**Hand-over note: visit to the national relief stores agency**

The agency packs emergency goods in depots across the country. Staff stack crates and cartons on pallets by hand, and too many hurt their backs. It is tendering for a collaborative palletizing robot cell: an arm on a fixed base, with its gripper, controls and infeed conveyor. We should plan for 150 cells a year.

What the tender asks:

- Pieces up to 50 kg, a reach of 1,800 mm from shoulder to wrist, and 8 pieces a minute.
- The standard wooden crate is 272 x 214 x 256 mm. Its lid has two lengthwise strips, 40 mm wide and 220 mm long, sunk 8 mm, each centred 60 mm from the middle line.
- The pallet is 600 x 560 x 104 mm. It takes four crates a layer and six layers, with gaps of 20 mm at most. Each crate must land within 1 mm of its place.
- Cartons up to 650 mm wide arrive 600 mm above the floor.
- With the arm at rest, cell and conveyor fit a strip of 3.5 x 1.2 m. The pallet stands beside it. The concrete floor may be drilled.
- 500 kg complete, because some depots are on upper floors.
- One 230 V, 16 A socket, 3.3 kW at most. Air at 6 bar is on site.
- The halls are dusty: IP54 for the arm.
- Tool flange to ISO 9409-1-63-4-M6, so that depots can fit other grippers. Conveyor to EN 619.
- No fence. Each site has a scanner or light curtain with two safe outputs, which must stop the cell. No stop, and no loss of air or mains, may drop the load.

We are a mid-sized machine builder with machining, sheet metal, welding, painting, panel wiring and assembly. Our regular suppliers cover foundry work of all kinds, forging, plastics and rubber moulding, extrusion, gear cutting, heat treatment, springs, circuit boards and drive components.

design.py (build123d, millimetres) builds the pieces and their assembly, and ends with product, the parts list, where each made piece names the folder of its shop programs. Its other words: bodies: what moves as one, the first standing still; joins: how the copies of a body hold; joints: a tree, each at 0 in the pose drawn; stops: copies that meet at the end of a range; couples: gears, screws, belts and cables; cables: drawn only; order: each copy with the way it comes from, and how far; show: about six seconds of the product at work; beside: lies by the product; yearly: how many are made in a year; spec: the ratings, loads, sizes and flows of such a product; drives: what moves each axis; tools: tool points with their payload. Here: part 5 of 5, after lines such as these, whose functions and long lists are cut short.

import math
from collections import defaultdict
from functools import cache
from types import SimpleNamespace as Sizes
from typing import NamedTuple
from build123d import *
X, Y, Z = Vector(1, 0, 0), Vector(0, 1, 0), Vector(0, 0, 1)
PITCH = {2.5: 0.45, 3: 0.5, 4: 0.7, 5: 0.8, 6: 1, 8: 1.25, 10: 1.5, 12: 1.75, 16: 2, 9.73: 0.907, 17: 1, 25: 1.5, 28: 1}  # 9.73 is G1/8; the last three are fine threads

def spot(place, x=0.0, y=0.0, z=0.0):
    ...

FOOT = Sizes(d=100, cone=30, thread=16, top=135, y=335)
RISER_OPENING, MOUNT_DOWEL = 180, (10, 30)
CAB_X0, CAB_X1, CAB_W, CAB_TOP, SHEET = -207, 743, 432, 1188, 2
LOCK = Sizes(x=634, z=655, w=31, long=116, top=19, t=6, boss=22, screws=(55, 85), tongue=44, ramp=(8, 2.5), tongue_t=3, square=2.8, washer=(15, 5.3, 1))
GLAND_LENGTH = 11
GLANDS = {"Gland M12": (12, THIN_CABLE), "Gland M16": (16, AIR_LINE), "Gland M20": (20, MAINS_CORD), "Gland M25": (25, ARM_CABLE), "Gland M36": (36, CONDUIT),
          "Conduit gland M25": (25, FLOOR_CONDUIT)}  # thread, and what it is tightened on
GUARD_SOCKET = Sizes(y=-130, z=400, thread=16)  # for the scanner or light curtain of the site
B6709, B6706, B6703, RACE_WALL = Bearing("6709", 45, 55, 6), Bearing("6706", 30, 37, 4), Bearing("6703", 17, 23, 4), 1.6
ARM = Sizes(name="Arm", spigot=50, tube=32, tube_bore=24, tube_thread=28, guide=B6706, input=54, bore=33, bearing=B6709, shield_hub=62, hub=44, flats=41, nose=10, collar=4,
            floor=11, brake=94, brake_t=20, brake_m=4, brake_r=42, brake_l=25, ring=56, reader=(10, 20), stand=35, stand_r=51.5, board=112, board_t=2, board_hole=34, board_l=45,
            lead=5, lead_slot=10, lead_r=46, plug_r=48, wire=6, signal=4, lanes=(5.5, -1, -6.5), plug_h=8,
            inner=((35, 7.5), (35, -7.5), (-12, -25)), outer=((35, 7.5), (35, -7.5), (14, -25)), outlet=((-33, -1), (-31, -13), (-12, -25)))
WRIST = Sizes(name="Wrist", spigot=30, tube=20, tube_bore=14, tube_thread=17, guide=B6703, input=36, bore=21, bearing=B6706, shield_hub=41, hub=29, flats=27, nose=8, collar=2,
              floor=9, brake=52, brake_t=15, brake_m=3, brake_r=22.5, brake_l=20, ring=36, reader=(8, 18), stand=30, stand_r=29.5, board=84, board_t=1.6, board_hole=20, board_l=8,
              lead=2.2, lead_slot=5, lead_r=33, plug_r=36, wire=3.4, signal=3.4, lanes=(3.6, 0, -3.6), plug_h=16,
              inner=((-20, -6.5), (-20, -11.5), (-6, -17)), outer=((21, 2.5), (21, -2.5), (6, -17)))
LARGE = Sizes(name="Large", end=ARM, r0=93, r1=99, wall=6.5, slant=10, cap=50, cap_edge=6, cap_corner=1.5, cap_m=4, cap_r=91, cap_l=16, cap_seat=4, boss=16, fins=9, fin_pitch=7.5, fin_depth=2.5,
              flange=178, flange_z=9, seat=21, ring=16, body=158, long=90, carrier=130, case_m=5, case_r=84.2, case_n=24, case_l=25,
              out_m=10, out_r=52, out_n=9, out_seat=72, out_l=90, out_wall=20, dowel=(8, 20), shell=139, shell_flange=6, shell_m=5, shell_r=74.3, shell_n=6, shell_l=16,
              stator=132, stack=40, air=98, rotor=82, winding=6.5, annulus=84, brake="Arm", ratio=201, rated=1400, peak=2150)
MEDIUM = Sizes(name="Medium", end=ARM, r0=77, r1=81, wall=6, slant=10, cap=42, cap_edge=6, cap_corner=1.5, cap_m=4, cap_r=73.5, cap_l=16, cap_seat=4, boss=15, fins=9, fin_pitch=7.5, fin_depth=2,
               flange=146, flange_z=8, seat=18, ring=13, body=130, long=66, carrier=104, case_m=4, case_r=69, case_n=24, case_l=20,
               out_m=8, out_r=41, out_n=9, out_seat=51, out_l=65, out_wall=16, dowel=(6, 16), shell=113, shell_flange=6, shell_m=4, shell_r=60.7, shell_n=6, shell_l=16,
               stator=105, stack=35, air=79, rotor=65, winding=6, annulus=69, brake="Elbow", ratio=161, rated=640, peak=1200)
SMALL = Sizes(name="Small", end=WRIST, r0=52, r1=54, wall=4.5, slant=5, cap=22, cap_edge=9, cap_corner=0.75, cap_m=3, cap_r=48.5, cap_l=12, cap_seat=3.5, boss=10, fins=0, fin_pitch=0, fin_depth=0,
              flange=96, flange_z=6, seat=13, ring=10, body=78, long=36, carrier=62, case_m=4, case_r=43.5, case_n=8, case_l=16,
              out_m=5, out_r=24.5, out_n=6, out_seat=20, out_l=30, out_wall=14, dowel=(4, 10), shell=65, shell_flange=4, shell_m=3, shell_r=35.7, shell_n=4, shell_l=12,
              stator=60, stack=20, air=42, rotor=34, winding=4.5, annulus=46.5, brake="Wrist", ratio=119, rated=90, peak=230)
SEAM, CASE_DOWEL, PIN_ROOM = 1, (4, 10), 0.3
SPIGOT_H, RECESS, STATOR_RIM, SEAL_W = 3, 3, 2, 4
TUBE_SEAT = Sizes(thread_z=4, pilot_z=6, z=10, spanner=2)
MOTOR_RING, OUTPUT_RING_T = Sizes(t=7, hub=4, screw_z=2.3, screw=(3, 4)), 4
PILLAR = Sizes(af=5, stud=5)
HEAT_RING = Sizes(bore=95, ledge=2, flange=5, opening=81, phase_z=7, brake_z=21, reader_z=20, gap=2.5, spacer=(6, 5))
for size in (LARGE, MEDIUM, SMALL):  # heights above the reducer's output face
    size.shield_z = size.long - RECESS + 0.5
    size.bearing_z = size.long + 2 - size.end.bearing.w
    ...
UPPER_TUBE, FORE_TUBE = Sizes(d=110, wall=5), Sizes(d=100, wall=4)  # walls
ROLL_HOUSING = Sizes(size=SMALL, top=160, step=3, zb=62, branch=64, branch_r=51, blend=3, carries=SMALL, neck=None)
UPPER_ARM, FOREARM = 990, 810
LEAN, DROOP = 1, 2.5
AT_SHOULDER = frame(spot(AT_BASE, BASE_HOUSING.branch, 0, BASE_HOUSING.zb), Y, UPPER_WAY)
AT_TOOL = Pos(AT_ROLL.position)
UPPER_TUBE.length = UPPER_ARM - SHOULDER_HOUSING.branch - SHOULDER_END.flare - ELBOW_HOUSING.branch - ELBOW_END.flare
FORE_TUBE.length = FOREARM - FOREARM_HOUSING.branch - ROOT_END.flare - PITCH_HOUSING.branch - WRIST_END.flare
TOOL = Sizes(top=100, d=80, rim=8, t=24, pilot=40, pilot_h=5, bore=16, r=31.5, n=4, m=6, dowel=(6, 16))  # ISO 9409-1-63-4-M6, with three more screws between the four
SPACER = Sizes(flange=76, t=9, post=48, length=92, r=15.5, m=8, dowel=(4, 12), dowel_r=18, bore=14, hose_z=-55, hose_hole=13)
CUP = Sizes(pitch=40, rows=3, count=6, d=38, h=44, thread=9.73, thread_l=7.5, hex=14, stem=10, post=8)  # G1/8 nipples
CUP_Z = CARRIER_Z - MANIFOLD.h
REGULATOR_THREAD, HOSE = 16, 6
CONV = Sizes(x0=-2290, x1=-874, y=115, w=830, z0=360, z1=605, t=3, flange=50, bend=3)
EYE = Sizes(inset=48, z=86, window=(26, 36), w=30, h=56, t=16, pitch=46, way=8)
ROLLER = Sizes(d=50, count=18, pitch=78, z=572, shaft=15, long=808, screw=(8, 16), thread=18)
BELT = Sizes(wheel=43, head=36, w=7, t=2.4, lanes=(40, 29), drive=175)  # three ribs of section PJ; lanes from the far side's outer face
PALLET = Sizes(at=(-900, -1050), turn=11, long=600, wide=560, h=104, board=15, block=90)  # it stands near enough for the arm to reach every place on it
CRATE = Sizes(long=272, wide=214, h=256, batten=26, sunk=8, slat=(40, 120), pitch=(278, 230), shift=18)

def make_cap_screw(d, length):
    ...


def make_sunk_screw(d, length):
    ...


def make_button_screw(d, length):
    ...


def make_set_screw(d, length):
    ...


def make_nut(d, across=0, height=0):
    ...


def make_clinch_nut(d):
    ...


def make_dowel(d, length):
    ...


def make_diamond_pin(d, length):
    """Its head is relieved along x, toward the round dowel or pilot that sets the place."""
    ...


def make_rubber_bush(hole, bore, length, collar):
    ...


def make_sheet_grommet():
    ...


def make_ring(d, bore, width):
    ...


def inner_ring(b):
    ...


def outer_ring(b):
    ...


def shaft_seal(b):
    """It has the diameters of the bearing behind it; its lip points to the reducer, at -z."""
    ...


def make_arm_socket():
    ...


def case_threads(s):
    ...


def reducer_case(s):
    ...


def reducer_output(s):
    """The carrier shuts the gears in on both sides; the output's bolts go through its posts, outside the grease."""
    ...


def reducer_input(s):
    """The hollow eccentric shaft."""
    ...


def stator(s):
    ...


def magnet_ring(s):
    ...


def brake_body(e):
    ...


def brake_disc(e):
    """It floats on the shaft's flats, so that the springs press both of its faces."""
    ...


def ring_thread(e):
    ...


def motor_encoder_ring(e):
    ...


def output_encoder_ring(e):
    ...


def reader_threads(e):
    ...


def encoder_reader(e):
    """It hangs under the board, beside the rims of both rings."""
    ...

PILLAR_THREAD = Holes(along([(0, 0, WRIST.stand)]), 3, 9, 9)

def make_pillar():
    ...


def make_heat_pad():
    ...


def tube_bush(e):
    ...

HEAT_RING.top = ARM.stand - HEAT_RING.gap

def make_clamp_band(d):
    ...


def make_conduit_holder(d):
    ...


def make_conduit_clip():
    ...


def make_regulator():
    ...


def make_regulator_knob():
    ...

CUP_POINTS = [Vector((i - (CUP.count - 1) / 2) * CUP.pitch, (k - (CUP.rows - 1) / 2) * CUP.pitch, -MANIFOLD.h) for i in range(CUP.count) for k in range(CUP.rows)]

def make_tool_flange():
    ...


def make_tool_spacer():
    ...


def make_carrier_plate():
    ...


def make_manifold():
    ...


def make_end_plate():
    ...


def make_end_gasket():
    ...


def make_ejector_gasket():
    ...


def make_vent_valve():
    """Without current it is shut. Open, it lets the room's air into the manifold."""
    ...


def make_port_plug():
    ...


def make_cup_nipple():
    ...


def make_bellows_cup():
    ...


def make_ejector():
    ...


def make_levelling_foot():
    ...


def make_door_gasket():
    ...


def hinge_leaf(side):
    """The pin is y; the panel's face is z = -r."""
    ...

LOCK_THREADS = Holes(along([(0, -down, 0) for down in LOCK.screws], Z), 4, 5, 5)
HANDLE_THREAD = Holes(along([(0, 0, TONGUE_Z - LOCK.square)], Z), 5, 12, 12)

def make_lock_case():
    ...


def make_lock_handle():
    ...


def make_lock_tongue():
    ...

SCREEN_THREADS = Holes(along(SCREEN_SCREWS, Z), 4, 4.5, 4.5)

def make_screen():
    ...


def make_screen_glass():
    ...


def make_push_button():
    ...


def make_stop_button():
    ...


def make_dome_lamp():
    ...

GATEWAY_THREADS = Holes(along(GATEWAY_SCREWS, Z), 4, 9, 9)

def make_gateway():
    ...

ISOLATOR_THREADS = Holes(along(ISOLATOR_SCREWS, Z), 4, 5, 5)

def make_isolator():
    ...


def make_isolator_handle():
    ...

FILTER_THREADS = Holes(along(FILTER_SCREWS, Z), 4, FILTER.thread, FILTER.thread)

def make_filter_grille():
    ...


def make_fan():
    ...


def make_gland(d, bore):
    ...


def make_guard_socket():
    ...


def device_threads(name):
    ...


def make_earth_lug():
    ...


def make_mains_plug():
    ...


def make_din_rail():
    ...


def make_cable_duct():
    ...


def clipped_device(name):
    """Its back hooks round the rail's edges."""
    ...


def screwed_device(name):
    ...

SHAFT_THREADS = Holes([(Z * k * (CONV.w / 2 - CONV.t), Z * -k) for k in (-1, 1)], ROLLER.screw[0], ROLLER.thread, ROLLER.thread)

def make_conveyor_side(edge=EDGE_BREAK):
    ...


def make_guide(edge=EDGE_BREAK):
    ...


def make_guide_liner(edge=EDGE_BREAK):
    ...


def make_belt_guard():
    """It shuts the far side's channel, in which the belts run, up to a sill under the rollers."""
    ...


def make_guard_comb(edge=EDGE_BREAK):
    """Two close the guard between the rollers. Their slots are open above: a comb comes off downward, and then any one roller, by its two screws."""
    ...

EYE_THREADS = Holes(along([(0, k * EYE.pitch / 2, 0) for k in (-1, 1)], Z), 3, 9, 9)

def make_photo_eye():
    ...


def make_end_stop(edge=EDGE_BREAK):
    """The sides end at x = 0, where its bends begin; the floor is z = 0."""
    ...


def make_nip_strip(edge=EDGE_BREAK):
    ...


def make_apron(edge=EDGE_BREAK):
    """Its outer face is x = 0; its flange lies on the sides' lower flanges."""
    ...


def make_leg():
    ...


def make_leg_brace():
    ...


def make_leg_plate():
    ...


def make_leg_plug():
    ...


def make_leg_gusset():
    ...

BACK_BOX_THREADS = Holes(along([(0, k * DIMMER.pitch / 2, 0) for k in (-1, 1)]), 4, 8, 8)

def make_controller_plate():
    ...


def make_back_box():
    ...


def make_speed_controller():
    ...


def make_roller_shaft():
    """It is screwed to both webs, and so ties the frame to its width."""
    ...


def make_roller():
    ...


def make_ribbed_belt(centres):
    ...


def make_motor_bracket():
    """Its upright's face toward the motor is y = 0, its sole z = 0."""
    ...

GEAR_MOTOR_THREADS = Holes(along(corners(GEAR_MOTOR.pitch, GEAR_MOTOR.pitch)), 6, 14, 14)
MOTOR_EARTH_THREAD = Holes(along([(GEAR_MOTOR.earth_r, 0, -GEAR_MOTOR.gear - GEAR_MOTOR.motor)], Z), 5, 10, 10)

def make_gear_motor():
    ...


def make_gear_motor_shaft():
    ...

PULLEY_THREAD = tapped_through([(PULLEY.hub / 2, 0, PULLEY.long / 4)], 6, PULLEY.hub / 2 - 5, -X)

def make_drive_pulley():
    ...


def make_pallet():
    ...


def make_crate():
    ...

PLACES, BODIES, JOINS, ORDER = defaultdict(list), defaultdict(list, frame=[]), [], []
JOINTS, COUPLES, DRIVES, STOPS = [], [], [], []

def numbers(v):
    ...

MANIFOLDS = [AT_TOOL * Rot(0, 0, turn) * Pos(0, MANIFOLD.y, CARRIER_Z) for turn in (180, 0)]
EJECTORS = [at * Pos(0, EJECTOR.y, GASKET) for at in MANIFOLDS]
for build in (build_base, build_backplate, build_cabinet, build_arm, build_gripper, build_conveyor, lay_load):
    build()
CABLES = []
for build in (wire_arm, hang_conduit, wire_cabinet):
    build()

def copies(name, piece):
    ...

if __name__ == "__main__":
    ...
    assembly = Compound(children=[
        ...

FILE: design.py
        *copies("Tool flange", make_tool_flange()),  # Tool flange
        *copies("Tool spacer", make_tool_spacer()),  # Tool spacer
        *copies("Carrier plate", make_carrier_plate()),  # Carrier plate
        *copies("Manifold", make_manifold()),  # Manifold
        *copies("End plate", make_end_plate()),  # End plate
        *copies("End gasket", make_end_gasket()),  # End gasket
        *copies("Conveyor side", make_conveyor_side()),  # Conveyor side
        *copies("Guide", make_guide()),  # Guide
        *copies("Guide liner", make_guide_liner()),  # Guide liner
        *copies("Apron", make_apron()),  # Apron
        *copies("Belt guard", make_belt_guard()),  # Belt guard
        *copies("Guard comb", make_guard_comb()),  # Guard comb
        *copies("End stop", make_end_stop()),  # End stop
        *copies("Nip strip", make_nip_strip()),  # Nip strip
        *copies("Leg", make_leg()),  # Leg
        *copies("Leg brace", make_leg_brace()),  # Leg brace
        *copies("Leg plate", make_leg_plate()),  # Leg plate
        *copies("Leg plug", make_leg_plug()),  # Leg plug
        *copies("Leg gusset", make_leg_gusset()),  # Leg gusset
        *copies("Controller plate", make_controller_plate()),  # Controller plate
        *copies("Motor bracket", make_motor_bracket()),  # Motor bracket
        *copies("Ejector gasket", make_ejector_gasket()),  # Ejector gasket
        *copies("Large reducer case", reducer_case(LARGE)),  # Large reducer case
        *copies("Large reducer output", reducer_output(LARGE)),  # Large reducer output
        *copies("Large reducer input", reducer_input(LARGE)),  # Large reducer input
        *copies("Large stator", stator(LARGE)),  # Large stator
        *copies("Large magnet ring", magnet_ring(LARGE)),  # Large magnet ring
        *copies("Large seam ring", make_ring(2 * LARGE.r0 - 1, LARGE.flange + 1, SEAM - 0.2)),  # Large seam ring
        *copies("Medium reducer case", reducer_case(MEDIUM)),  # Medium reducer case
        *copies("Medium reducer output", reducer_output(MEDIUM)),  # Medium reducer output
        *copies("Medium reducer input", reducer_input(MEDIUM)),  # Medium reducer input
        *copies("Medium stator", stator(MEDIUM)),  # Medium stator
        *copies("Medium magnet ring", magnet_ring(MEDIUM)),  # Medium magnet ring
        *copies("Medium seam ring", make_ring(2 * MEDIUM.r0 - 1, MEDIUM.flange + 1, SEAM - 0.2)),  # Medium seam ring
        *copies("Small reducer case", reducer_case(SMALL)),  # Small reducer case
        *copies("Small reducer output", reducer_output(SMALL)),  # Small reducer output
        *copies("Small reducer input", reducer_input(SMALL)),  # Small reducer input
        *copies("Small stator", stator(SMALL)),  # Small stator
        *copies("Small magnet ring", magnet_ring(SMALL)),  # Small magnet ring
        *copies("Small seam ring", make_ring(2 * SMALL.r0 - 1, SMALL.flange + 1, SEAM - 0.2)),  # Small seam ring
        *copies("Bearing 6709 inner ring", inner_ring(B6709)),  # Bearing 6709 inner ring
        *copies("Bearing 6709 outer ring", outer_ring(B6709)),  # Bearing 6709 outer ring
        *copies("Bearing 6706 inner ring", inner_ring(B6706)),  # Bearing 6706 inner ring
        *copies("Bearing 6706 outer ring", outer_ring(B6706)),  # Bearing 6706 outer ring
        *copies("Bearing 6703 inner ring", inner_ring(B6703)),  # Bearing 6703 inner ring
        *copies("Bearing 6703 outer ring", outer_ring(B6703)),  # Bearing 6703 outer ring
        *copies("Arm shaft seal", shaft_seal(ARM.bearing)),  # Arm shaft seal
        *copies("Wrist shaft seal", shaft_seal(WRIST.bearing)),  # Wrist shaft seal
        *copies("Arm brake", brake_body(ARM)),  # Arm brake
        *copies("Arm brake disc", brake_disc(ARM)),  # Arm brake disc
        *copies("Elbow brake", brake_body(ARM)),  # Elbow brake
        *copies("Elbow brake disc", brake_disc(ARM)),  # Elbow brake disc
        *copies("Arm motor encoder ring", motor_encoder_ring(ARM)),  # Arm motor encoder ring
        *copies("Arm output encoder ring", output_encoder_ring(ARM)),  # Arm output encoder ring
        *copies("Arm encoder reader", encoder_reader(ARM)),  # Arm encoder reader
        *copies("Board spacer", make_ring(HEAT_RING.spacer[0], 3.2, HEAT_RING.spacer[1])),  # Board spacer
        *copies("Heat pad", make_heat_pad()),  # Heat pad
        *copies("Arm tube bush", tube_bush(ARM)),  # Arm tube bush
        *copies("Wrist brake", brake_body(WRIST)),  # Wrist brake
        *copies("Wrist brake disc", brake_disc(WRIST)),  # Wrist brake disc
        *copies("Wrist motor encoder ring", motor_encoder_ring(WRIST)),  # Wrist motor encoder ring
        *copies("Wrist output encoder ring", output_encoder_ring(WRIST)),  # Wrist output encoder ring
        *copies("Wrist encoder reader", encoder_reader(WRIST)),  # Wrist encoder reader
        *copies("Wrist pillar", make_pillar()),  # Wrist pillar
        *copies("Wrist tube bush", tube_bush(WRIST)),  # Wrist tube bush
        *copies("Upper arm clamp band", make_clamp_band(UPPER_TUBE.d)),  # Upper arm clamp band
        *copies("Upper arm conduit holder", make_conduit_holder(UPPER_TUBE.d)),  # Upper arm conduit holder
        *copies("Forearm clamp band", make_clamp_band(FORE_TUBE.d)),  # Forearm clamp band
        *copies("Forearm conduit holder", make_conduit_holder(FORE_TUBE.d)),  # Forearm conduit holder
        *copies("Conduit clip", make_conduit_clip()),  # Conduit clip
        *copies("Mains plug", make_mains_plug()),  # Mains plug
        *copies("Toothed washer M5", make_ring(10, 5.3, 1)),  # Toothed washer M5
        *copies("Toothed washer M6", make_ring(11, 6.4, 1)),  # Toothed washer M6
        *copies("Large washer M5", make_ring(*LOCK.washer)),  # Large washer M5
        *copies("Cable bush", make_rubber_bush(EYE.way, 5, CONV.t + SHEET + 1, 12)),  # Cable bush
        *copies("Hose bush", make_rubber_bush(SPACER.hose_hole, HOSE + 0.4, 5, 16)),  # Hose bush
        *copies("Sheet grommet", make_sheet_grommet()),  # Sheet grommet
        *copies("Port plug", make_port_plug()),  # Port plug
        *copies("Clinch nut M4", make_clinch_nut(4)),  # Clinch nut M4
        *copies("Dowel 4x12", make_dowel(4, 12)),  # Dowel 4x12
        *copies("Dowel 6x10", make_dowel(6, 10)),  # Dowel 6x10
        *copies("Dowel 6x16", make_dowel(6, 16)),  # Dowel 6x16
        *copies("Dowel 10x30", make_dowel(10, 30)),  # Dowel 10x30
        *copies("Diamond pin", make_diamond_pin(*MOUNT_DOWEL)),  # Diamond pin
        *copies("Diamond pin 4x10", make_diamond_pin(4, 10)),  # Diamond pin 4x10
        *copies("Diamond pin 6x16", make_diamond_pin(6, 16)),  # Diamond pin 6x16
        *copies("Diamond pin 8x20", make_diamond_pin(8, 20)),  # Diamond pin 8x20
        *copies("Earth lug", make_earth_lug()),  # Earth lug
        *copies("Air regulator", make_regulator()),  # Air regulator
        *copies("Regulator knob", make_regulator_knob()),  # Regulator knob
        *copies("Regulator nut", make_nut(REGULATOR_THREAD, 22, 5)),  # Regulator nut
        *copies("Cup nipple", make_cup_nipple()),  # Cup nipple
        *copies("Bellows cup", make_bellows_cup()),  # Bellows cup
        *copies("Vacuum ejector", make_ejector()),  # Vacuum ejector
        *copies("Vent valve", make_vent_valve()),  # Vent valve
        *copies("Arm socket", make_arm_socket()),  # Arm socket
        *copies("Socket nut", make_nut(25, 28.5, 4)),  # Socket nut
        *copies("Levelling foot", make_levelling_foot()),  # Levelling foot
        *copies("Hinge frame leaf", hinge_leaf(-1)),  # Hinge frame leaf
        *copies("Hinge door leaf", hinge_leaf(1)),  # Hinge door leaf
        *copies("Lock case", make_lock_case()),  # Lock case
        *copies("Lock handle", make_lock_handle()),  # Lock handle
        *copies("Lock tongue", make_lock_tongue()),  # Lock tongue

        *copies("Door gasket", make_door_gasket()),  # Door gasket
        *copies("Touch screen", make_screen()),  # Touch screen
        *copies("Screen glass", make_screen_glass()),  # Screen glass
        *copies("Push button", make_push_button()),  # Push button
        *copies("Release button", make_push_button()),  # Release button
        *copies("Guard socket", make_guard_socket()),  # Guard socket
        *copies("Stop button", make_stop_button()),  # Stop button
        *copies("Dome lamp", make_dome_lamp()),  # Dome lamp
        *copies("Panel nut", make_nut(22, 25, 4)),  # Panel nut
        *copies("Gland M12", make_gland(*GLANDS["Gland M12"])),  # Gland M12
        *copies("Gland nut M12", make_nut(12, 17, 5)),  # Gland nut M12
        *copies("Gland M16", make_gland(*GLANDS["Gland M16"])),  # Gland M16
        *copies("Gland nut M16", make_nut(16, 21, 5)),  # Gland nut M16
        *copies("Gland M20", make_gland(*GLANDS["Gland M20"])),  # Gland M20
        *copies("Gland nut M20", make_nut(20, 25, 5)),  # Gland nut M20
        *copies("Gland M25", make_gland(*GLANDS["Gland M25"])),  # Gland M25
        *copies("Conduit gland M25", make_gland(*GLANDS["Conduit gland M25"])),  # Conduit gland M25
        *copies("Gland nut M25", make_nut(25, 30, 5)),  # Gland nut M25
        *copies("Gland M36", make_gland(*GLANDS["Gland M36"])),  # Gland M36
        *copies("Gland nut M36", make_nut(36, 41, 5)),  # Gland nut M36
        *copies("Gateway", make_gateway()),  # Gateway
        *copies("Isolator", make_isolator()),  # Isolator
        *copies("Isolator handle", make_isolator_handle()),  # Isolator handle
        *copies("Filter grille", make_filter_grille()),  # Filter grille
        *copies("Fan", make_fan()),  # Fan
        *copies("DIN rail", make_din_rail()),  # DIN rail
        *copies("Cable duct", make_cable_duct()),  # Cable duct
        *copies("Breaker", clipped_device("Breaker")),  # Breaker
        *copies("Control supply", clipped_device("Control supply")),  # Control supply
        *copies("Contactor", clipped_device("Contactor")),  # Contactor
        *copies("DC breaker", clipped_device("DC breaker")),  # DC breaker
        *copies("Safety relay", clipped_device("Safety relay")),  # Safety relay
        *copies("Guard relay", clipped_device("Guard relay")),  # Guard relay
        *copies("Conveyor relay", clipped_device("Conveyor relay")),  # Conveyor relay
        *copies("Terminal strip", clipped_device("Terminal strip")),  # Terminal strip
        *copies("PLC", clipped_device("PLC")),  # PLC
        *copies("Motion controller", clipped_device("Motion controller")),  # Motion controller
        *copies("Drive supply", screwed_device("Drive supply")),  # Drive supply
        *copies("Brake supply", screwed_device("Brake supply")),  # Brake supply
        *copies("Brake chopper", screwed_device("Brake chopper")),  # Brake chopper
        *copies("Air filter", screwed_device("Air filter")),  # Air filter
        *copies("Solenoid valve", screwed_device("Solenoid valve")),  # Solenoid valve
        *copies("Photo eye", make_photo_eye()),  # Photo eye
        *copies("Speed controller", make_speed_controller()),  # Speed controller
        *copies("Back box", make_back_box()),  # Back box
        *copies("Roller shaft", make_roller_shaft()),  # Roller shaft
        *copies("Roller", make_roller()),  # Roller
        *copies("Roller belt", make_ribbed_belt(ROLLER.pitch)),  # Roller belt
        *copies("Drive belt", make_ribbed_belt(BELT.drive)),  # Drive belt
        *copies("Drive pulley", make_drive_pulley()),  # Drive pulley
        *copies("Gear motor", make_gear_motor()),  # Gear motor
        *copies("Gear motor shaft", make_gear_motor_shaft()),  # Gear motor shaft
        *copies("Pallet", make_pallet()),  # Pallet
        *copies("Crate", make_crate()),  # Crate
        *copies("Button screw M4x8", make_button_screw(4, 8)),  # Button screw M4x8
        *copies("Button screw M8x16", make_button_screw(*ROLLER.screw)),  # Button screw M8x16
        *copies("Countersunk screw M3x10", make_sunk_screw(3, 10)),  # Countersunk screw M3x10
        *copies("Countersunk screw M4x8", make_sunk_screw(4, 8)),  # Countersunk screw M4x8
        *copies("Countersunk screw M5x20", make_sunk_screw(5, 20)),  # Countersunk screw M5x20
        *copies("Neck screw M5x12", make_sunk_screw(5, 12)),  # Neck screw M5x12
        *copies("Neck screw M6x16", make_sunk_screw(6, 16)),  # Neck screw M6x16
        *copies("Neck screw M8x20", make_sunk_screw(8, 20)),  # Neck screw M8x20
        *copies("Nut M5", make_nut(5)),  # Nut M5
        *copies("Nut M6", make_nut(6)),  # Nut M6
        *copies("Nut M8", make_nut(8)),  # Nut M8
        *copies("Nut M16", make_nut(16)),  # Nut M16
        *copies("Screw M2.5x6", make_cap_screw(2.5, 6)),  # Screw M2.5x6
        *copies("Screw M3x8", make_cap_screw(3, 8)),  # Screw M3x8
        *copies("Screw M3x12", make_cap_screw(3, 12)),  # Screw M3x12
        *copies("Screw M3x20", make_cap_screw(3, 20)),  # Screw M3x20
        *copies("Screw M3x45", make_cap_screw(3, 45)),  # Screw M3x45
        *copies("Screw M4x6", make_cap_screw(4, 6)),  # Screw M4x6
        *copies("Screw M4x8", make_cap_screw(4, 8)),  # Screw M4x8
        *copies("Screw M4x10", make_cap_screw(4, 10)),  # Screw M4x10
        *copies("Screw M4x16", make_cap_screw(4, 16)),  # Screw M4x16
        *copies("Screw M4x20", make_cap_screw(4, 20)),  # Screw M4x20
        *copies("Screw M4x25", make_cap_screw(4, 25)),  # Screw M4x25
        *copies("Screw M4x35", make_cap_screw(4, 35)),  # Screw M4x35
        *copies("Screw M5x10", make_cap_screw(5, 10)),  # Screw M5x10
        *copies("Screw M5x12", make_cap_screw(5, 12)),  # Screw M5x12
        *copies("Screw M5x16", make_cap_screw(5, 16)),  # Screw M5x16
        *copies("Screw M5x20", make_cap_screw(5, 20)),  # Screw M5x20
        *copies("Screw M5x25", make_cap_screw(5, 25)),  # Screw M5x25
        *copies("Screw M5x30", make_cap_screw(5, 30)),  # Screw M5x30
        *copies("Screw M6x12", make_cap_screw(6, 12)),  # Screw M6x12
        *copies("Screw M6x16", make_cap_screw(6, 16)),  # Screw M6x16
        *copies("Screw M6x20", make_cap_screw(6, 20)),  # Screw M6x20
        *copies("Screw M8x25", make_cap_screw(8, 25)),  # Screw M8x25
        *copies("Screw M8x65", make_cap_screw(8, 65)),  # Screw M8x65
        *copies("Screw M10x90", make_cap_screw(10, 90)),  # Screw M10x90
        *copies("Screw M12x35", make_cap_screw(12, 35)),  # Screw M12x35
        *copies("Screw M12x40", make_cap_screw(12, 40)),  # Screw M12x40
        *copies("Screw M12x45", make_cap_screw(12, 45)),  # Screw M12x45
        *copies("Set screw M3x4", make_set_screw(*MOTOR_RING.screw)),  # Set screw M3x4
        *copies("Set screw M6x10", make_set_screw(6, 10)),  # Set screw M6x10
    ])


S235, DC01, AL, A356, PC_ABS = "mild steel S235", "steel DC01", "aluminium 6061-T6", "aluminium A356", "PC-ABS"
WHITE, BLACK, DARK = "#f1f1ef paint", "black paint", "#3b3b3e paint"
REDUCER = {"Large": "sealed cycloidal reducer, hollow unit 178 x 90, 201 to 1, 1000 N m at 15 rpm, 1400 N m at 5 rpm, peak 2500 N m, two angular contact main bearings for 2100 N m of tilt",
           "Medium": "sealed cycloidal reducer, hollow unit 146 x 66, 161 to 1, 480 N m at 15 rpm, 660 N m at 5 rpm, peak 1200 N m, two angular contact main bearings for 1300 N m of tilt",
           "Small": "sealed cycloidal reducer, hollow unit 96 x 36 with crossed roller bearing, 119 to 1, 90 N m, peak 230 N m"}
MOTOR = {"Large": "frameless torque motor 132 x 40, bore 82, 9 N m, peak 13.6 N m at 80 A, 48 V, 2680 rpm, with thermistor, sleeved axial leads",
         "Medium": "frameless torque motor 105 x 35, bore 65, 5 N m, peak 9.5 N m at 67 A, 48 V, 3220 rpm, with thermistor, sleeved axial leads",
         "Small": "frameless torque motor 60 x 20, bore 34, 1 N m, peak 2.5 N m at 20 A, 48 V, 3600 rpm, with thermistor, sleeved axial leads"}
BRAKE = {"Arm": "flat spring-applied brake 12 N m, 48 V 18 W, floating disc, bore 44 with two flats",
         "Elbow": "flat spring-applied brake 7 N m, 48 V 12 W, floating disc, bore 44 with two flats",
         "Wrist": "flat spring-applied brake 1.6 N m, 48 V 7 W, floating disc, bore 29 with two flats"}


def made(name, material, finish):
    return {"folder": name.lower().replace(" ", "_"), "material": material, "finish": finish}


def bought(name, material, finish, grams, tapped=None, **more):
    return {"bought": name, "material": material, "finish": finish, "grams": grams, **({"threads": tapped} if tapped else {}), **more}


def threads(holes):
    return [{"male": False, "d": holes.d, "pitch": PITCH[holes.d], "from": numbers(p), "to": numbers(p + way * holes.thread)} for p, way in holes.places]


def male(d, pitch, length):
    return [{"male": True, "d": d, "pitch": pitch, "from": [0, 0, 0], "to": [0, 0, -length]}]


def female(d, pitch, length):
    return [{"male": False, "d": d, "pitch": pitch, "from": [0, 0, 0], "to": [0, 0, length]}]


def tube_thread(e, is_male):
    return [{"male": is_male, "d": e.tube_thread, "pitch": PITCH[e.tube_thread], "from": [0, 0, -SPIGOT_H], "to": [0, 0, TUBE_SEAT.thread_z]}]


def bearing(b):
    return f"sealed deep groove ball bearing {b.number} 2RS, {b.bore} x {b.d} x {b.w}"


def reach_to(x, y, z, turn=0):
    """Joint values that set the cups' lips plumb over a point."""
    side, wrist = AT_TOOL.position.Y, z - CUP_Z + CUP.stem + CUP.h + ROLL_HOUSING.zb - AT_SHOULDER.position.Z
    out = math.sqrt(x * x + y * y - side * side)
    base = math.degrees(math.atan2(-y, -x) + math.atan2(side, out))
    span, rise = math.hypot(out, wrist), math.degrees(math.atan2(wrist, out))
    upper = rise + math.degrees(math.acos((UPPER_ARM ** 2 + span ** 2 - FOREARM ** 2) / (2 * UPPER_ARM * span)))
    fore = rise - math.degrees(math.acos((FOREARM ** 2 + span ** 2 - UPPER_ARM ** 2) / (2 * FOREARM * span)))
    shoulder = upper - 90 + LEAN
    return {k: round(v, 1) for k, v in {"base": base, "shoulder": shoulder, "elbow": fore + DROOP - shoulder, "wrist pitch": -fore - DROOP, "tool roll": turn - base}.items()}


PICK = (CONV.x1 - 200, CONV.y, ROLLER.z + ROLLER.d / 2 + CRATE.h)
DROP = tuple(PLACES["Crate"][-4].position + Z * 2 * CRATE.h)  # a new layer begins at the far corner

product = {
    "name": "Collaborative palletizing cell",
    "yearly": 150,
    "pieces": {
        "Deck": made("Deck", S235, BLACK),
        "Cross member": made("Cross member", S235, BLACK),
        "Near base rail": made("Near base rail", S235, BLACK),
        "Far base rail": made("Far base rail", S235, BLACK),
        "Base end": made("Base end", S235, BLACK),
        "Foot pad": made("Foot pad", S235, BLACK),
        "Column": made("Column", S235, BLACK),
        "Column sole": made("Column sole", S235, BLACK),
        "Column head": made("Column head", S235, BLACK),
        "Riser tube": made("Riser tube", S235, DARK),
        "Riser floor": made("Riser floor", S235, DARK),
        "Riser plate": made("Riser plate", S235, DARK),
        "Console": made("Console", DC01, WHITE),
        "Top cover": made("Top cover", DC01, WHITE),
        "Back panel": made("Back panel", DC01, WHITE),
        "Side panel": made("Side panel", DC01, WHITE),
        "Door frame": made("Door frame", DC01, WHITE),
        "Frame spacer": made("Frame spacer", DC01, WHITE),
        "Door": made("Door", DC01, WHITE),
        "Earth tab": made("Earth tab", DC01, WHITE),
        "Door stiffener": made("Door stiffener", S235, WHITE),
        "Cabinet angle": made("Cabinet angle", S235, WHITE),
        "Backplate": made("Backplate", "galvanised steel DX51D", "zinc steel"),
        "Arm foot": made("Arm foot", A356, WHITE),
        "Base housing": made("Base housing", A356, WHITE),
        "Shoulder housing": made("Shoulder housing", A356, WHITE),
        "Elbow housing": made("Elbow housing", A356, WHITE),
        "Forearm housing": made("Forearm housing", A356, WHITE),
        "Pitch housing": made("Pitch housing", A356, WHITE),
        "Roll housing": made("Roll housing", A356, WHITE),
        "Connector plate": made("Connector plate", AL, DARK),
        "Large cap": made("Large cap", PC_ABS, "black plastic"),
        "Medium cap": made("Medium cap", PC_ABS, "black plastic"),
        "Pitch cap": made("Pitch cap", PC_ABS, "black plastic"),
        "Roll cap": made("Roll cap", PC_ABS, "black plastic"),
        "Large gasket": made("Large gasket", "rubber EPDM", "black rubber"),
        "Large motor shell": made("Large motor shell", AL, "aluminium"),
        "Large motor shield": made("Large motor shield", AL, "aluminium"),
        "Large rotor shaft": made("Large rotor shaft", "steel C45", "steel"),
        "Large output tube": {**made("Large output tube", AL, "aluminium"), "threads": tube_thread(LARGE.end, True)},
        "Medium gasket": made("Medium gasket", "rubber EPDM", "black rubber"),
        "Medium motor shell": made("Medium motor shell", AL, "aluminium"),
        "Medium motor shield": made("Medium motor shield", AL, "aluminium"),
        "Medium rotor shaft": made("Medium rotor shaft", "steel C45", "steel"),
        "Medium output tube": {**made("Medium output tube", AL, "aluminium"), "threads": tube_thread(MEDIUM.end, True)},
        "Small gasket": made("Small gasket", "rubber EPDM", "black rubber"),
        "Small motor shell": made("Small motor shell", AL, "aluminium"),
        "Small motor shield": made("Small motor shield", AL, "aluminium"),
        "Small rotor shaft": made("Small rotor shaft", "steel C45", "steel"),
        "Small output tube": {**made("Small output tube", AL, "aluminium"), "threads": tube_thread(SMALL.end, True)},
        "Heat ring": made("Heat ring", AL, "aluminium"),
        "Arm drive board": made("Arm drive board", "FR4", "green"),
        "Wrist drive board": made("Wrist drive board", "FR4", "green"),
        "Shoulder tube end": made("Shoulder tube end", AL, WHITE),
        "Elbow tube end": made("Elbow tube end", AL, WHITE),
        "Forearm tube end": made("Forearm tube end", AL, WHITE),
        "Wrist tube end": made("Wrist tube end", AL, WHITE),
        "Upper arm tube": made("Upper arm tube", AL, WHITE),
        "Forearm tube": made("Forearm tube", AL, WHITE),
        "Tool flange": made("Tool flange", AL, "black paint"),
        "Tool spacer": made("Tool spacer", AL, "aluminium"),
        "Carrier plate": made("Carrier plate", AL, "aluminium"),
        "Manifold": made("Manifold", "aluminium 6063-T6", "aluminium"),
        "End plate": made("End plate", AL, "black paint"),
        "End gasket": made("End gasket", "rubber EPDM", "black rubber"),
        "Conveyor side": made("Conveyor side", DC01, WHITE),
        "Guide": made("Guide", DC01, WHITE),
        "Guide liner": made("Guide liner", DC01, WHITE),
        "Apron": made("Apron", DC01, WHITE),
        "Belt guard": made("Belt guard", DC01, WHITE),
        "Guard comb": made("Guard comb", DC01, WHITE),
        "End stop": made("End stop", S235, "#6cc2e6 paint"),
        "Nip strip": made("Nip strip", S235, "#6cc2e6 paint"),
        "Leg": made("Leg", S235, WHITE),
        "Leg brace": made("Leg brace", S235, WHITE),
        "Leg plate": made("Leg plate", S235, WHITE),
        "Leg plug": made("Leg plug", S235, WHITE),
        "Leg gusset": made("Leg gusset", S235, WHITE),
        "Controller plate": made("Controller plate", S235, WHITE),
        "Motor bracket": made("Motor bracket", S235, WHITE),
        "Ejector gasket": made("Ejector gasket", "rubber EPDM", "black rubber"),
        "Large reducer case": bought(REDUCER["Large"], "alloy steel", "grey steel", 4700, threads(case_threads(LARGE))),
        "Large reducer output": bought(REDUCER["Large"], "bearing steel", "bright steel", 6500, tube_thread(LARGE.end, False)),
        "Large reducer input": bought(REDUCER["Large"], "alloy steel", "bright steel", 750),
        "Large stator": bought(MOTOR["Large"], "laminated silicon steel, copper", "copper", 2100),
        "Large magnet ring": bought(MOTOR["Large"], "steel ring with neodymium magnets", "nickel", 700),
        "Large seam ring": bought("sliding seal ring 185 x 179", "PA6", "grey plastic", 1.8),
        "Medium reducer case": bought(REDUCER["Medium"], "alloy steel", "grey steel", 2600, threads(case_threads(MEDIUM))),
        "Medium reducer output": bought(REDUCER["Medium"], "bearing steel", "bright steel", 2600, tube_thread(MEDIUM.end, False)),
        "Medium reducer input": bought(REDUCER["Medium"], "alloy steel", "bright steel", 480),
        "Medium stator": bought(MOTOR["Medium"], "laminated silicon steel, copper", "copper", 1150),
        "Medium magnet ring": bought(MOTOR["Medium"], "steel ring with neodymium magnets", "nickel", 430),
        "Medium seam ring": bought("sliding seal ring 153 x 147", "PA6", "grey plastic", 1.6),
        "Small reducer case": bought(REDUCER["Small"], "alloy steel", "grey steel", 620, threads(case_threads(SMALL))),
        "Small reducer output": bought(REDUCER["Small"], "bearing steel", "bright steel", 520, tube_thread(SMALL.end, False)),
        "Small reducer input": bought(REDUCER["Small"], "alloy steel", "bright steel", 90),
        "Small stator": bought(MOTOR["Small"], "laminated silicon steel, copper", "copper", 260),
        "Small magnet ring": bought(MOTOR["Small"], "steel ring with neodymium magnets", "nickel", 80),
        "Small seam ring": bought("sliding seal ring 103 x 97", "PA6", "grey plastic", 1),
        "Bearing 6709 inner ring": bought(bearing(B6709), "bearing steel", "bright steel", 11),
        "Bearing 6709 outer ring": bought(bearing(B6709), "bearing steel", "bright steel", 15),
        "Bearing 6706 inner ring": bought(bearing(B6706), "bearing steel", "bright steel", 4),
        "Bearing 6706 outer ring": bought(bearing(B6706), "bearing steel", "bright steel", 4),
        "Bearing 6703 inner ring": bought(bearing(B6703), "bearing steel", "bright steel", 2),
        "Bearing 6703 outer ring": bought(bearing(B6703), "bearing steel", "bright steel", 2),
        "Arm shaft seal": bought("rotary shaft seal 45 x 55 x 4, NBR", "rubber NBR", "black rubber", 4),
        "Wrist shaft seal": bought("rotary shaft seal 30 x 37 x 4, NBR", "rubber NBR", "black rubber", 2),
        "Arm brake": bought(BRAKE["Arm"], "steel, copper", "blackened steel", 640),
        "Arm brake disc": bought(BRAKE["Arm"], "steel with friction linings", "steel", 90),
        "Elbow brake": bought(BRAKE["Elbow"], "steel, copper", "blackened steel", 640),
        "Elbow brake disc": bought(BRAKE["Elbow"], "steel with friction linings", "steel", 90),
        "Arm motor encoder ring": bought("magnetic encoder ring 56 on a hub, bore 41, absolute 17 bit", "steel, ferrite rubber", "grey steel", 55, threads(ring_thread(ARM))),
        "Arm output encoder ring": bought("magnetic encoder ring 56, bore 29, absolute 19 bit", "steel, ferrite rubber", "grey steel", 52),
        "Arm encoder reader": bought("twin magnetic encoder reader for rings of 56, 3.3 V, SPI, lead with keyed plug", "PBT-GF30", "black plastic", 8, threads(reader_threads(ARM))),
        "Board spacer": bought("round spacer 6 x 3.2 x 5", "brass", "nickel", 0.9),
        "Heat pad": bought("self-adhesive thermal gap pad 20 x 12 x 3, 5 W/mK, insulating", "silicone rubber", "grey rubber", 2),
        "Arm tube bush": bought("slit rubber cable bush for a bore of 24", "rubber", "black rubber", 1),
        "Wrist brake": bought(BRAKE["Wrist"], "steel, copper", "blackened steel", 150),
        "Wrist brake disc": bought(BRAKE["Wrist"], "steel with friction linings", "steel", 20),
        "Wrist motor encoder ring": bought("magnetic encoder ring 36 on a hub, bore 27, absolute 17 bit", "steel, ferrite rubber", "grey steel", 22, threads(ring_thread(WRIST))),
        "Wrist output encoder ring": bought("magnetic encoder ring 36, bore 16, absolute 19 bit", "steel, ferrite rubber", "grey steel", 23),
        "Wrist encoder reader": bought("twin magnetic encoder reader for rings of 36, 3.3 V, SPI, lead with keyed plug", "PBT-GF30", "black plastic", 4, threads(reader_threads(WRIST))),
        "Wrist pillar": bought("male-female hexagon standoff M3 x 30", "brass", "brass", 5, male(3, PITCH[3], PILLAR.stud) + threads(PILLAR_THREAD)),
        "Wrist tube bush": bought("slit rubber cable bush for a bore of 14", "rubber", "black rubber", 0.5),
        "Upper arm clamp band": bought("worm-drive band clip 110 with conduit holder 28", "stainless steel 304", "stainless steel", 40, flexible=True),
        "Upper arm conduit holder": bought("worm-drive band clip 110 with conduit holder 28", "PA6", "black plastic", 14),
        "Forearm clamp band": bought("worm-drive band clip 100 with conduit holder 28", "stainless steel 304", "stainless steel", 40, flexible=True),
        "Forearm conduit holder": bought("worm-drive band clip 100 with conduit holder 28", "PA6", "black plastic", 14),
        "Conduit clip": bought("conduit clip 28, one screw", "PA6", "black plastic", 9),
        "Mains plug": bought("mains plug IEC 60309, 230 V 16 A, 2 poles and earth", "PA6", "#1f5fb5 plastic", 120),
        "Toothed washer M5": bought("toothed lock washer DIN 6798 A5.3", "spring steel", "zinc steel", 0.4),
        "Toothed washer M6": bought("toothed lock washer DIN 6798 A6.4", "spring steel", "zinc steel", 0.5),
        "Large washer M5": bought("large washer ISO7093 M5, 15 x 1", "steel", "zinc steel", 1.2),
        "Cable bush": bought("rubber cable bush for a hole of 8", "rubber", "black rubber", 0.4),
        "Hose bush": bought("rubber grommet for a hole of 13, gripping a hose of 6", "rubber", "black rubber", 1),
        "Sheet grommet": bought("barbed rubber grommet for a 30 mm hole, bore 24, 2 mm panel", "rubber", "black rubber", 3.5, flexible=True),
        "Port plug": bought("blanking plug for a push-in port of 6", "acetal (POM)", "black plastic", 0.8),
        "Clinch nut M4": {"bought": "CLINCH M4"},
        "Dowel 4x12": {"bought": "ISO2338 4x12"},
        "Dowel 6x10": {"bought": "ISO2338 6x10"},
        "Dowel 6x16": {"bought": "ISO2338 6x16"},
        "Dowel 10x30": {"bought": "ISO2338 10x30"},
        "Diamond pin": bought("diamond locating pin 10 x 30, shank m6, head f7, hardened and ground", "tool steel", "bright steel", 15),
        "Diamond pin 4x10": bought("diamond locating pin 4 x 10, shank m6, head e8, hardened and ground", "tool steel", "bright steel", 0.8),
        "Diamond pin 6x16": bought("diamond locating pin 6 x 16, shank m6, head f8, hardened and ground", "tool steel", "bright steel", 2.8),
        "Diamond pin 8x20": bought("diamond locating pin 8 x 20, shank m6, head f7, hardened and ground", "tool steel", "bright steel", 6.2),
        "Earth lug": bought("ring terminal M5 for the earth wire, 2.5 mm2", "copper", "tin", 2),
        "Air regulator": bought("air pressure regulator G1/8, 0.5 to 8 bar, panel mounting, swivel outlet", "aluminium", "#1f5f86 paint", 220, male(REGULATOR_THREAD, 1.5, 11)),
        "Regulator knob": bought("air pressure regulator G1/8, 0.5 to 8 bar, panel mounting, swivel outlet", "acetal (POM)", "black plastic", 20),
        "Regulator nut": bought("panel nut M16 x 1.5", "brass", "nickel", 8, female(REGULATOR_THREAD, 1.5, 5)),
        "Cup nipple": bought("bellows suction cup 38 mm, 2.5 folds, silicone, G1/8 male with flow check valve, 37 N", "brass", "nickel", 16, male(CUP.thread, PITCH[CUP.thread], -CUP.thread_l)),
        "Bellows cup": bought("bellows suction cup 38 mm, 2.5 folds, silicone, G1/8 male with flow check valve, 37 N", "silicone rubber", "#1447b8 rubber", 10, flexible=True),
        "Vacuum ejector": bought("multistage vacuum ejector with non-return valve, filter and vacuum switch, 6 bar, 180 l/min", "aluminium", "aluminium", 420),
        "Vent valve": bought("screw-in vacuum release solenoid valve 2/2, normally closed, direct acting, G1/8, bore 5, inlet filter, 24 V 4 W", "brass, copper", "black plastic", 75, male(CUP.thread, PITCH[CUP.thread], CUP.thread_l)),
        "Arm socket": bought("hybrid panel socket M25 with its plug, 48 V, 2 poles of 70 A and 5 of 3 A", "brass", "black plastic", 70, male(25, 1.5, 12)),
        "Socket nut": bought("panel nut M25 x 1.5, slim", "brass", "nickel", 8, female(25, 1.5, 4)),
        "Levelling foot": bought("bolt-down levelling foot M16 x 90, swivel base 100, 1000 kg", "steel", "chrome", 620, [{"male": True, "d": FOOT.thread, "pitch": 2, "from": [0, 0, FOOT.cone + 17], "to": [0, 0, FOOT.top]}]),
        "Hinge frame leaf": bought("surface hinge 42 x 40, zinc, 2 screws a leaf", "zinc", "chrome", 22),
        "Hinge door leaf": bought("surface hinge 42 x 40, zinc, 2 screws a leaf", "zinc", "chrome", 18),
        "Lock case": bought("flush cabinet lock with turning handle, 116 x 31", "zinc", "chrome", 120, threads(LOCK_THREADS)),
        "Lock handle": bought("flush cabinet lock with turning handle, 116 x 31", "zinc", "grey steel", 50, threads(HANDLE_THREAD)),
        "Lock tongue": bought("ramped lock tongue 44, square 8", "steel", "zinc steel", 20),
        "Door gasket": bought("self-adhesive soft foam tape 10 x 3", "foam", "black rubber", 6),
        "Touch screen": bought("touch panel 15 inch, 24 V 20 W", "aluminium, glass", "#26272a plastic", 3200, threads(SCREEN_THREADS)),
        "Screen glass": bought("touch panel 15 inch, 24 V 20 W", "glass", "#6a6d70 plastic", 170),
        "Push button": bought("lit push button 22 mm, flush, 24 V 3 A", "stainless steel 304", "stainless steel", 30, male(22, 1, 14)),
        "Release button": bought("lit push button 22 mm, flush, momentary, 3 NO, 48 V 3 A", "stainless steel 304", "stainless steel", 35, male(22, 1, 14)),
        "Guard socket": bought("panel socket M12, 12 poles, A-coded, 30 V 1.5 A, thread M16 x 1.5", "brass", "nickel", 22, male(GUARD_SOCKET.thread, 1.5, GLAND_LENGTH)),
        "Stop button": bought("emergency stop button 22 mm, 32 mm head, twist release, 2 NC", "PA6", "#b5172b plastic", 40, male(22, 1, 14)),
        "Dome lamp": bought("dome signal lamp 54 mm, LED, 24 V 2 W", "PC", "#ececf0 plastic", 60, male(22, 1, 14)),
        "Panel nut": bought("panel nut M22 x 1", "brass", "nickel", 6, female(22, 1, 4)),
        "Gland M12": bought("cable gland M12 x 1.5 for 3 to 6.5, nylon", "PA6", "black plastic", 4, male(12, 1.5, GLAND_LENGTH)),
        "Gland nut M12": bought("gland lock nut M12 x 1.5, nylon", "PA6", "black plastic", 0.7, female(12, 1.5, 5)),
        "Gland M16": bought("cable gland M16 x 1.5 for 5 to 10, nylon", "PA6", "black plastic", 7, male(16, 1.5, GLAND_LENGTH)),
        "Gland nut M16": bought("gland lock nut M16 x 1.5, nylon", "PA6", "black plastic", 1.2, female(16, 1.5, 5)),
        "Gland M20": bought("cable gland M20 x 1.5 for 6 to 12, nylon", "PA6", "black plastic", 11, male(20, 1.5, GLAND_LENGTH)),
        "Gland nut M20": bought("gland lock nut M20 x 1.5, nylon", "PA6", "black plastic", 2, female(20, 1.5, 5)),
        "Gland M25": bought("cable gland M25 x 1.5 for 11 to 17, nylon", "PA6", "black plastic", 16, male(25, 1.5, GLAND_LENGTH)),
        "Conduit gland M25": bought("conduit gland M25 x 1.5, nylon", "PA6", "black plastic", 14, male(25, 1.5, GLAND_LENGTH)),
        "Gland nut M25": bought("gland lock nut M25 x 1.5, nylon", "PA6", "black plastic", 3.0, female(25, 1.5, 5)),
        "Gland M36": bought("conduit gland M36 x 1.5, nylon", "PA6", "black plastic", 40, male(36, 1.5, GLAND_LENGTH)),
        "Gland nut M36": bought("gland lock nut M36 x 1.5, nylon", "PA6", "black plastic", 6.7, female(36, 1.5, 5)),
        "Gateway": bought("wireless service gateway, 24 V 2 W", "ABS", "white plastic", 70, threads(GATEWAY_THREADS)),
        "Isolator": bought("main isolator switch 230 V 25 A, 2-pole, red on yellow, brass inserts M4", "PA6-GF30 V0", "#f0cf2a plastic", 190, threads(ISOLATOR_THREADS)),
        "Isolator handle": bought("main isolator switch 230 V 25 A, 2-pole, red on yellow, brass inserts M4", "PA6", "#d01c24 plastic", 20),
        "Filter grille": bought("louvred filter grille 156 for a 120 fan", "ABS V0", "white plastic", 150, threads(FILTER_THREADS)),
        "Fan": bought("axial fan 120 x 120 x 25, 24 V 4 W", "PBT-GF30", "black plastic", 150),
        "DIN rail": bought("top-hat rail 35 x 7.5, EN 60715, 440 long", "steel", "zinc steel", 150),
        "Cable duct": bought("slotted cable duct 40 x 60, 440 long", "PVC", "grey plastic", 160),
        "Breaker": bought("circuit breaker 2-pole C16, 230 V, with rail clip", "PC-ABS V0", "white plastic", 240),
        "Control supply": bought("power supply 230 V to 24 V 5 A, 120 W, with rail clip", "PC-ABS V0", "grey steel", 700),
        "Contactor": bought("contactor 48 V DC 80 A, coil 24 V, two mirror contacts and one auxiliary, with rail clip", "PC-ABS V0", "dark grey plastic", 480),
        "DC breaker": bought("DC circuit breaker 1-pole B63, 80 V, with rail clip", "PC-ABS V0", "white plastic", 170),
        "Safety relay": bought("two-channel safety relay 24 V for stop category 1, two instant safe contacts and four delayed by 1.2 s, monitored reset, feedback loop, with rail clip", "PC-ABS V0", "yellow plastic", 360),
        "Guard relay": bought("two-channel safety relay 24 V for the OSSD pair of a scanner or light curtain, PL e, two safe contacts, with rail clip", "PC-ABS V0", "yellow plastic", 190),
        "Conveyor relay": bought("solid-state interface relay, input 24 V, isolated output 30 V 2 A, with rail clip", "PC-ABS V0", "grey plastic", 60),
        "Terminal strip": bought("terminal blocks 80 A with earth blocks and fuse blocks of 2 A and 3 A, with rail clip", "PC-ABS V0", "grey plastic", 420),
        "PLC": bought("PLC 24 V, 16 inputs, 16 outputs, with rail clip", "PC-ABS V0", "dark grey plastic", 650),
        "Motion controller": bought("robot motion controller 24 V 25 W, CAN and Ethernet, with rail clip", "PC-ABS V0", "dark grey paint", 1100),
        "Drive supply": bought("enclosed power supply 230 V to 48 V 62 A, 3000 W, fan cooled, remote start", "aluminium", "aluminium", 4000, threads(device_threads("Drive supply"))),
        "Brake supply": bought("enclosed power supply 230 V to 48 V 3.3 A, 150 W", "aluminium", "aluminium", 520, threads(device_threads("Brake supply"))),
        "Brake chopper": bought("brake chopper 48 V with resistor, 2500 W for 5 s, 400 W steady, cuts in at 54 V", "aluminium", "aluminium", 1800, threads(device_threads("Brake chopper"))),
        "Air filter": bought("air filter and regulator G1/4, 10 bar, with pressure switch", "aluminium", "grey paint", 450, threads(device_threads("Air filter"))),
        "Solenoid valve": bought("solenoid valve 3/2, bistable, G1/4, 24 V 3 W", "aluminium", "aluminium", 260, threads(device_threads("Solenoid valve"))),
        "Photo eye": bought("photoelectric sensor 24 V with background suppression, set to 650 mm", "ABS", "black plastic", 35, threads(EYE_THREADS)),
        "Speed controller": bought("panel speed controller for an AC motor, 230 V 120 W, with an isolated run input", "ABS V0", "dark grey plastic", 250),
        "Back box": bought("back box 64 x 86 x 105 for a panel controller, brass inserts M4", "ABS V0", "grey plastic", 85, threads(BACK_BOX_THREADS)),
        "Roller shaft": bought("conveyor roller 50 x 1.5, 808 long, ribbed head 43 for PJ belts, two ball bearings, shaft 15 x 824 tapped M8", "steel", "blackened steel", 1140, threads(SHAFT_THREADS)),
        "Roller": bought("conveyor roller 50 x 1.5, 808 long, ribbed head 43 for PJ belts, two ball bearings, shaft 15 x 824 tapped M8", "galvanised steel", "#707070 steel", 1550),
        "Roller belt": bought("elastic ribbed belt PJ290, 3 ribs", "rubber with polyamide cords", "black rubber", 7),
        "Drive belt": bought("elastic ribbed belt PJ486, 3 ribs", "rubber with polyamide cords", "black rubber", 12),
        "Drive pulley": bought("ribbed pulley 43 for PJ belts, 4 grooves, bore 15", "steel", "blackened steel", 170, threads(PULLEY_THREAD)),
        "Gear motor": bought("AC gear motor 230 V 120 W, 15 to 1, 9 N m, 93 rpm, earth screw M5", "aluminium, steel, copper", "grey paint", 4500, threads(GEAR_MOTOR_THREADS) + threads(MOTOR_EARTH_THREAD)),
        "Gear motor shaft": bought("AC gear motor 230 V 120 W, 15 to 1, 9 N m, 93 rpm, earth screw M5", "steel", "steel", 100),
        "Pallet": bought("wooden pallet 600 x 560", "pine", "#dfb273 paint", 4000, prop=True),
        "Crate": bought("wooden shipping crate 272 x 214 x 256", "pine", "#e3b878 paint", 1200, prop=True),
        "Button screw M4x8": {"bought": "ISO7380 M4x8"},
        "Button screw M8x16": {"bought": "ISO7380 M8x16", "finish": "blackened steel"},
        "Countersunk screw M3x10": {"bought": "ISO10642 M3x10"},
        "Countersunk screw M4x8": {"bought": "ISO10642 M4x8"},
        "Countersunk screw M5x20": {"bought": "ISO10642 M5x20", "finish": "stainless steel"},
        "Neck screw M5x12": {"bought": "ISO10642 M5x12", "finish": WHITE},
        "Neck screw M6x16": {"bought": "ISO10642 M6x16", "finish": WHITE},
        "Neck screw M8x20": {"bought": "ISO10642 M8x20", "finish": WHITE},
        "Nut M5": {"bought": "ISO4032 M5"},
        "Nut M6": {"bought": "ISO4032 M6"},
        "Nut M8": {"bought": "ISO4032 M8"},
        "Nut M16": {"bought": "ISO4032 M16"},
        "Screw M2.5x6": {"bought": "ISO4762 M2.5x6", "finish": "blackened steel"},
        "Screw M3x8": {"bought": "ISO4762 M3x8", "finish": "blackened steel"},
        "Screw M3x12": {"bought": "ISO4762 M3x12", "finish": "blackened steel"},
        "Screw M3x20": {"bought": "ISO4762 M3x20", "finish": "blackened steel"},
        "Screw M3x45": {"bought": "ISO4762 M3x45", "finish": "blackened steel"},
        "Screw M4x6": {"bought": "ISO4762 M4x6"},
        "Screw M4x8": {"bought": "ISO4762 M4x8", "finish": "blackened steel"},
        "Screw M4x10": {"bought": "ISO4762 M4x10"},
        "Screw M4x16": {"bought": "ISO4762 M4x16", "finish": "blackened steel"},
        "Screw M4x20": {"bought": "ISO4762 M4x20", "finish": "blackened steel"},
        "Screw M4x25": {"bought": "ISO4762 M4x25", "finish": "blackened steel"},
        "Screw M4x35": {"bought": "ISO4762 M4x35", "finish": "blackened steel"},
        "Screw M5x10": {"bought": "ISO4762 M5x10", "finish": "blackened steel"},
        "Screw M5x12": {"bought": "ISO4762 M5x12", "finish": "blackened steel"},
        "Screw M5x16": {"bought": "ISO4762 M5x16", "finish": "blackened steel"},
        "Screw M5x20": {"bought": "ISO4762 M5x20", "finish": "blackened steel"},
        "Screw M5x25": {"bought": "ISO4762 M5x25", "finish": "blackened steel"},
        "Screw M5x30": {"bought": "ISO4762 M5x30", "finish": "blackened steel"},
        "Screw M6x12": {"bought": "ISO4762 M6x12", "finish": "blackened steel"},
        "Screw M6x16": {"bought": "ISO4762 M6x16", "finish": "blackened steel"},
        "Screw M6x20": {"bought": "ISO4762 M6x20"},
        "Screw M8x25": {"bought": "ISO4762 M8x25", "finish": "blackened steel"},
        "Screw M8x65": {"bought": "ISO4762 M8x65", "finish": "blackened steel"},
        "Screw M10x90": {"bought": "ISO4762 M10x90", "finish": "blackened steel"},
        "Screw M12x35": {"bought": "ISO4762 M12x35", "finish": "blackened steel"},
        "Screw M12x40": {"bought": "ISO4762 M12x40", "finish": "blackened steel"},
        "Screw M12x45": {"bought": "ISO4762 M12x45", "finish": "blackened steel"},
        "Set screw M3x4": {"bought": "ISO4026 M3x4"},
        "Set screw M6x10": {"bought": "ISO4026 M6x10"},
    },
    "bodies": dict(BODIES),
    # The arm's screws are of class 12.9 (10.9 if countersunk) and have threadlocker; the flanges of its reducers have retaining compound as well.
    "joins": JOINS,
    # The ranges are those of the arm alone; in the cell the controller also keeps it off cabinet, conveyor and floor
    "joints": JOINTS,
    "stops": STOPS,
    "couples": COUPLES,
    # Ratings are motor x ratio x 0.8 at the most. At full load and stretch the shoulder holds 1360 N m and the elbow 580; their brakes give 2410 and 1130.
    # The shoulder turns at about 2 rpm, taken over a cycle; the controller lowers a full load at 40 degrees a second at the most.
    "drives": DRIVES,
    "tools": [{"on": "Tool flange-1", "at": numbers(spot(AT_TOOL, z=-TOOL.t)), "payload_kg": 50}],
    "order": ORDER,
    # The cell stands free as drawn, and still does with the full load at rest; to move that load it is anchored on site by six M10 through its feet
    "beside": ["Pallet-1"],

    # Rails: 230 V 16 A from the mains, through isolator and breaker, to the three supplies, and by the safety relay and a 2 A fuse to the conveyor's speed controller.
    # The mains' earth has its own stud on the backplate; from five more it goes to both metal-cased supplies, both sides of the shell and the conveyor's motor bracket.
    # Each side earths its door, and a wire from the bracket's second stud goes to the gear motor's earth screw.
    # 48 V 62 A from the drive supply, through the 63 A DC breaker and two contactors in series, in 10 mm2 to the three arm boards; the brake chopper lies behind the contactors.
    # The motion controller holds the arm's drives to 50 A together, so that the cell stays within 3300 W.
    # The contactors close without voltage: their auxiliary contacts start the supply, whose soft start charges the boards' capacitors.
    # The lugs that come and go share each arm board's two terminals, so that a board carries only its own motor's current, 80 A at its peak.
    # 48 V 20 A from a fuse on the elbow's board, in 2.5 mm2, to the two wrist boards.
    # Safe lines A and B, 48 V 3 A from the brake supply, which stays on, each through a delayed contact of the safety relay: A feeds every board's gate drivers and controller; B feeds the brakes and enables that supply.
    # 24 V 5 A from the control supply to PLC, motion controller, screen, relays, guard socket, fan, lamps, valves and sensors.
    # Each joint's motor, thermistor, brake and encoder reader is on the drive board under its cap; the signal cable (CAN, safe lines) goes from board to board, and the last has its terminator switched on.
    # Air at 6 bar goes through filter, valve and conduit to the regulator on the wrist, and down the roll joint to both ejectors.
    # To let go, the PLC shuts that valve and opens the vent valve on each manifold, whose leads run in the conduit; the vacuum is gone in 0.4 s.
    # Buttons, pressure switch and vacuum switches are inputs of the PLC; lamps, air valve, vent valves and the conveyor relay are its outputs.
    # The conveyor relay closes the speed controller's run input. It opens when a carton reaches the end stop, and stays open after any stop until the cell is started.
    # The stop button, or the guard relay in series with it, opens both channels of the safety relay. Its instant contacts cut the conveyor and have the arm braked on its path in 1 s, which the cups bear with the full load.
    # After 1.2 s its delayed contacts drop both contactors and both safe lines; either safe line alone shuts the gates and lets the brakes fall in.
    # The guard relay takes the two safe outputs of the site's scanner or light curtain from the guard socket, which also brings the reset and start from outside the field; with nothing plugged in, the arm has no power.
    # While it is held, the release button feeds both safe lines through mirror contacts of both contactors, and so only with the drives' 48 V cut: the joint chosen on the screen opens its brake, damped by its shorted winding.
    # The other mirror contacts bar a reset if a contactor has welded. In a stop the bistable valve and the shut vent valves keep the vacuum; if the air fails, the ejectors' non-return valves keep it while the load is set down.
    "cables": CABLES,
    # Sixteen cups seal on the boards of a crate's lid and lift 590 N, and the others' flow valves shut; a carton of the full load takes all 36, and 1330 N.
    "show": [
        {"move": {**reach_to(PICK[0], PICK[1], PICK[2] + 300, 90), "conveyor": 720}, "seconds": 1.4},
        {"move": reach_to(*PICK, 90), "seconds": 0.6},
        {"move": reach_to(PICK[0], PICK[1], PICK[2] + 500, 90), "seconds": 0.7},
        {"move": reach_to(DROP[0], DROP[1], DROP[2] + 300, PALLET.turn - 90), "seconds": 1.8},
        {"move": reach_to(*DROP, PALLET.turn - 90), "seconds": 0.6},
        {"move": {"base": 0, "shoulder": 0, "elbow": 0, "wrist pitch": 0, "tool roll": 0}, "seconds": 1.5}],
    "spec": {"grams": 500000, "volts": 230, "watts": 3300, "mates": [["Tool flange-1", f"PCD {2 * TOOL.r:g}"]],
             "flows": [{"of": "air", "bar": 0.6, "in": numbers(spot(at * Pos(CUP_POINTS[0]), z=-CUP.stem - CUP.h + 4)), "out": numbers(spot(ejector, z=8)), "bore": 4} for at, ejector in zip(MANIFOLDS, EJECTORS)]},
}
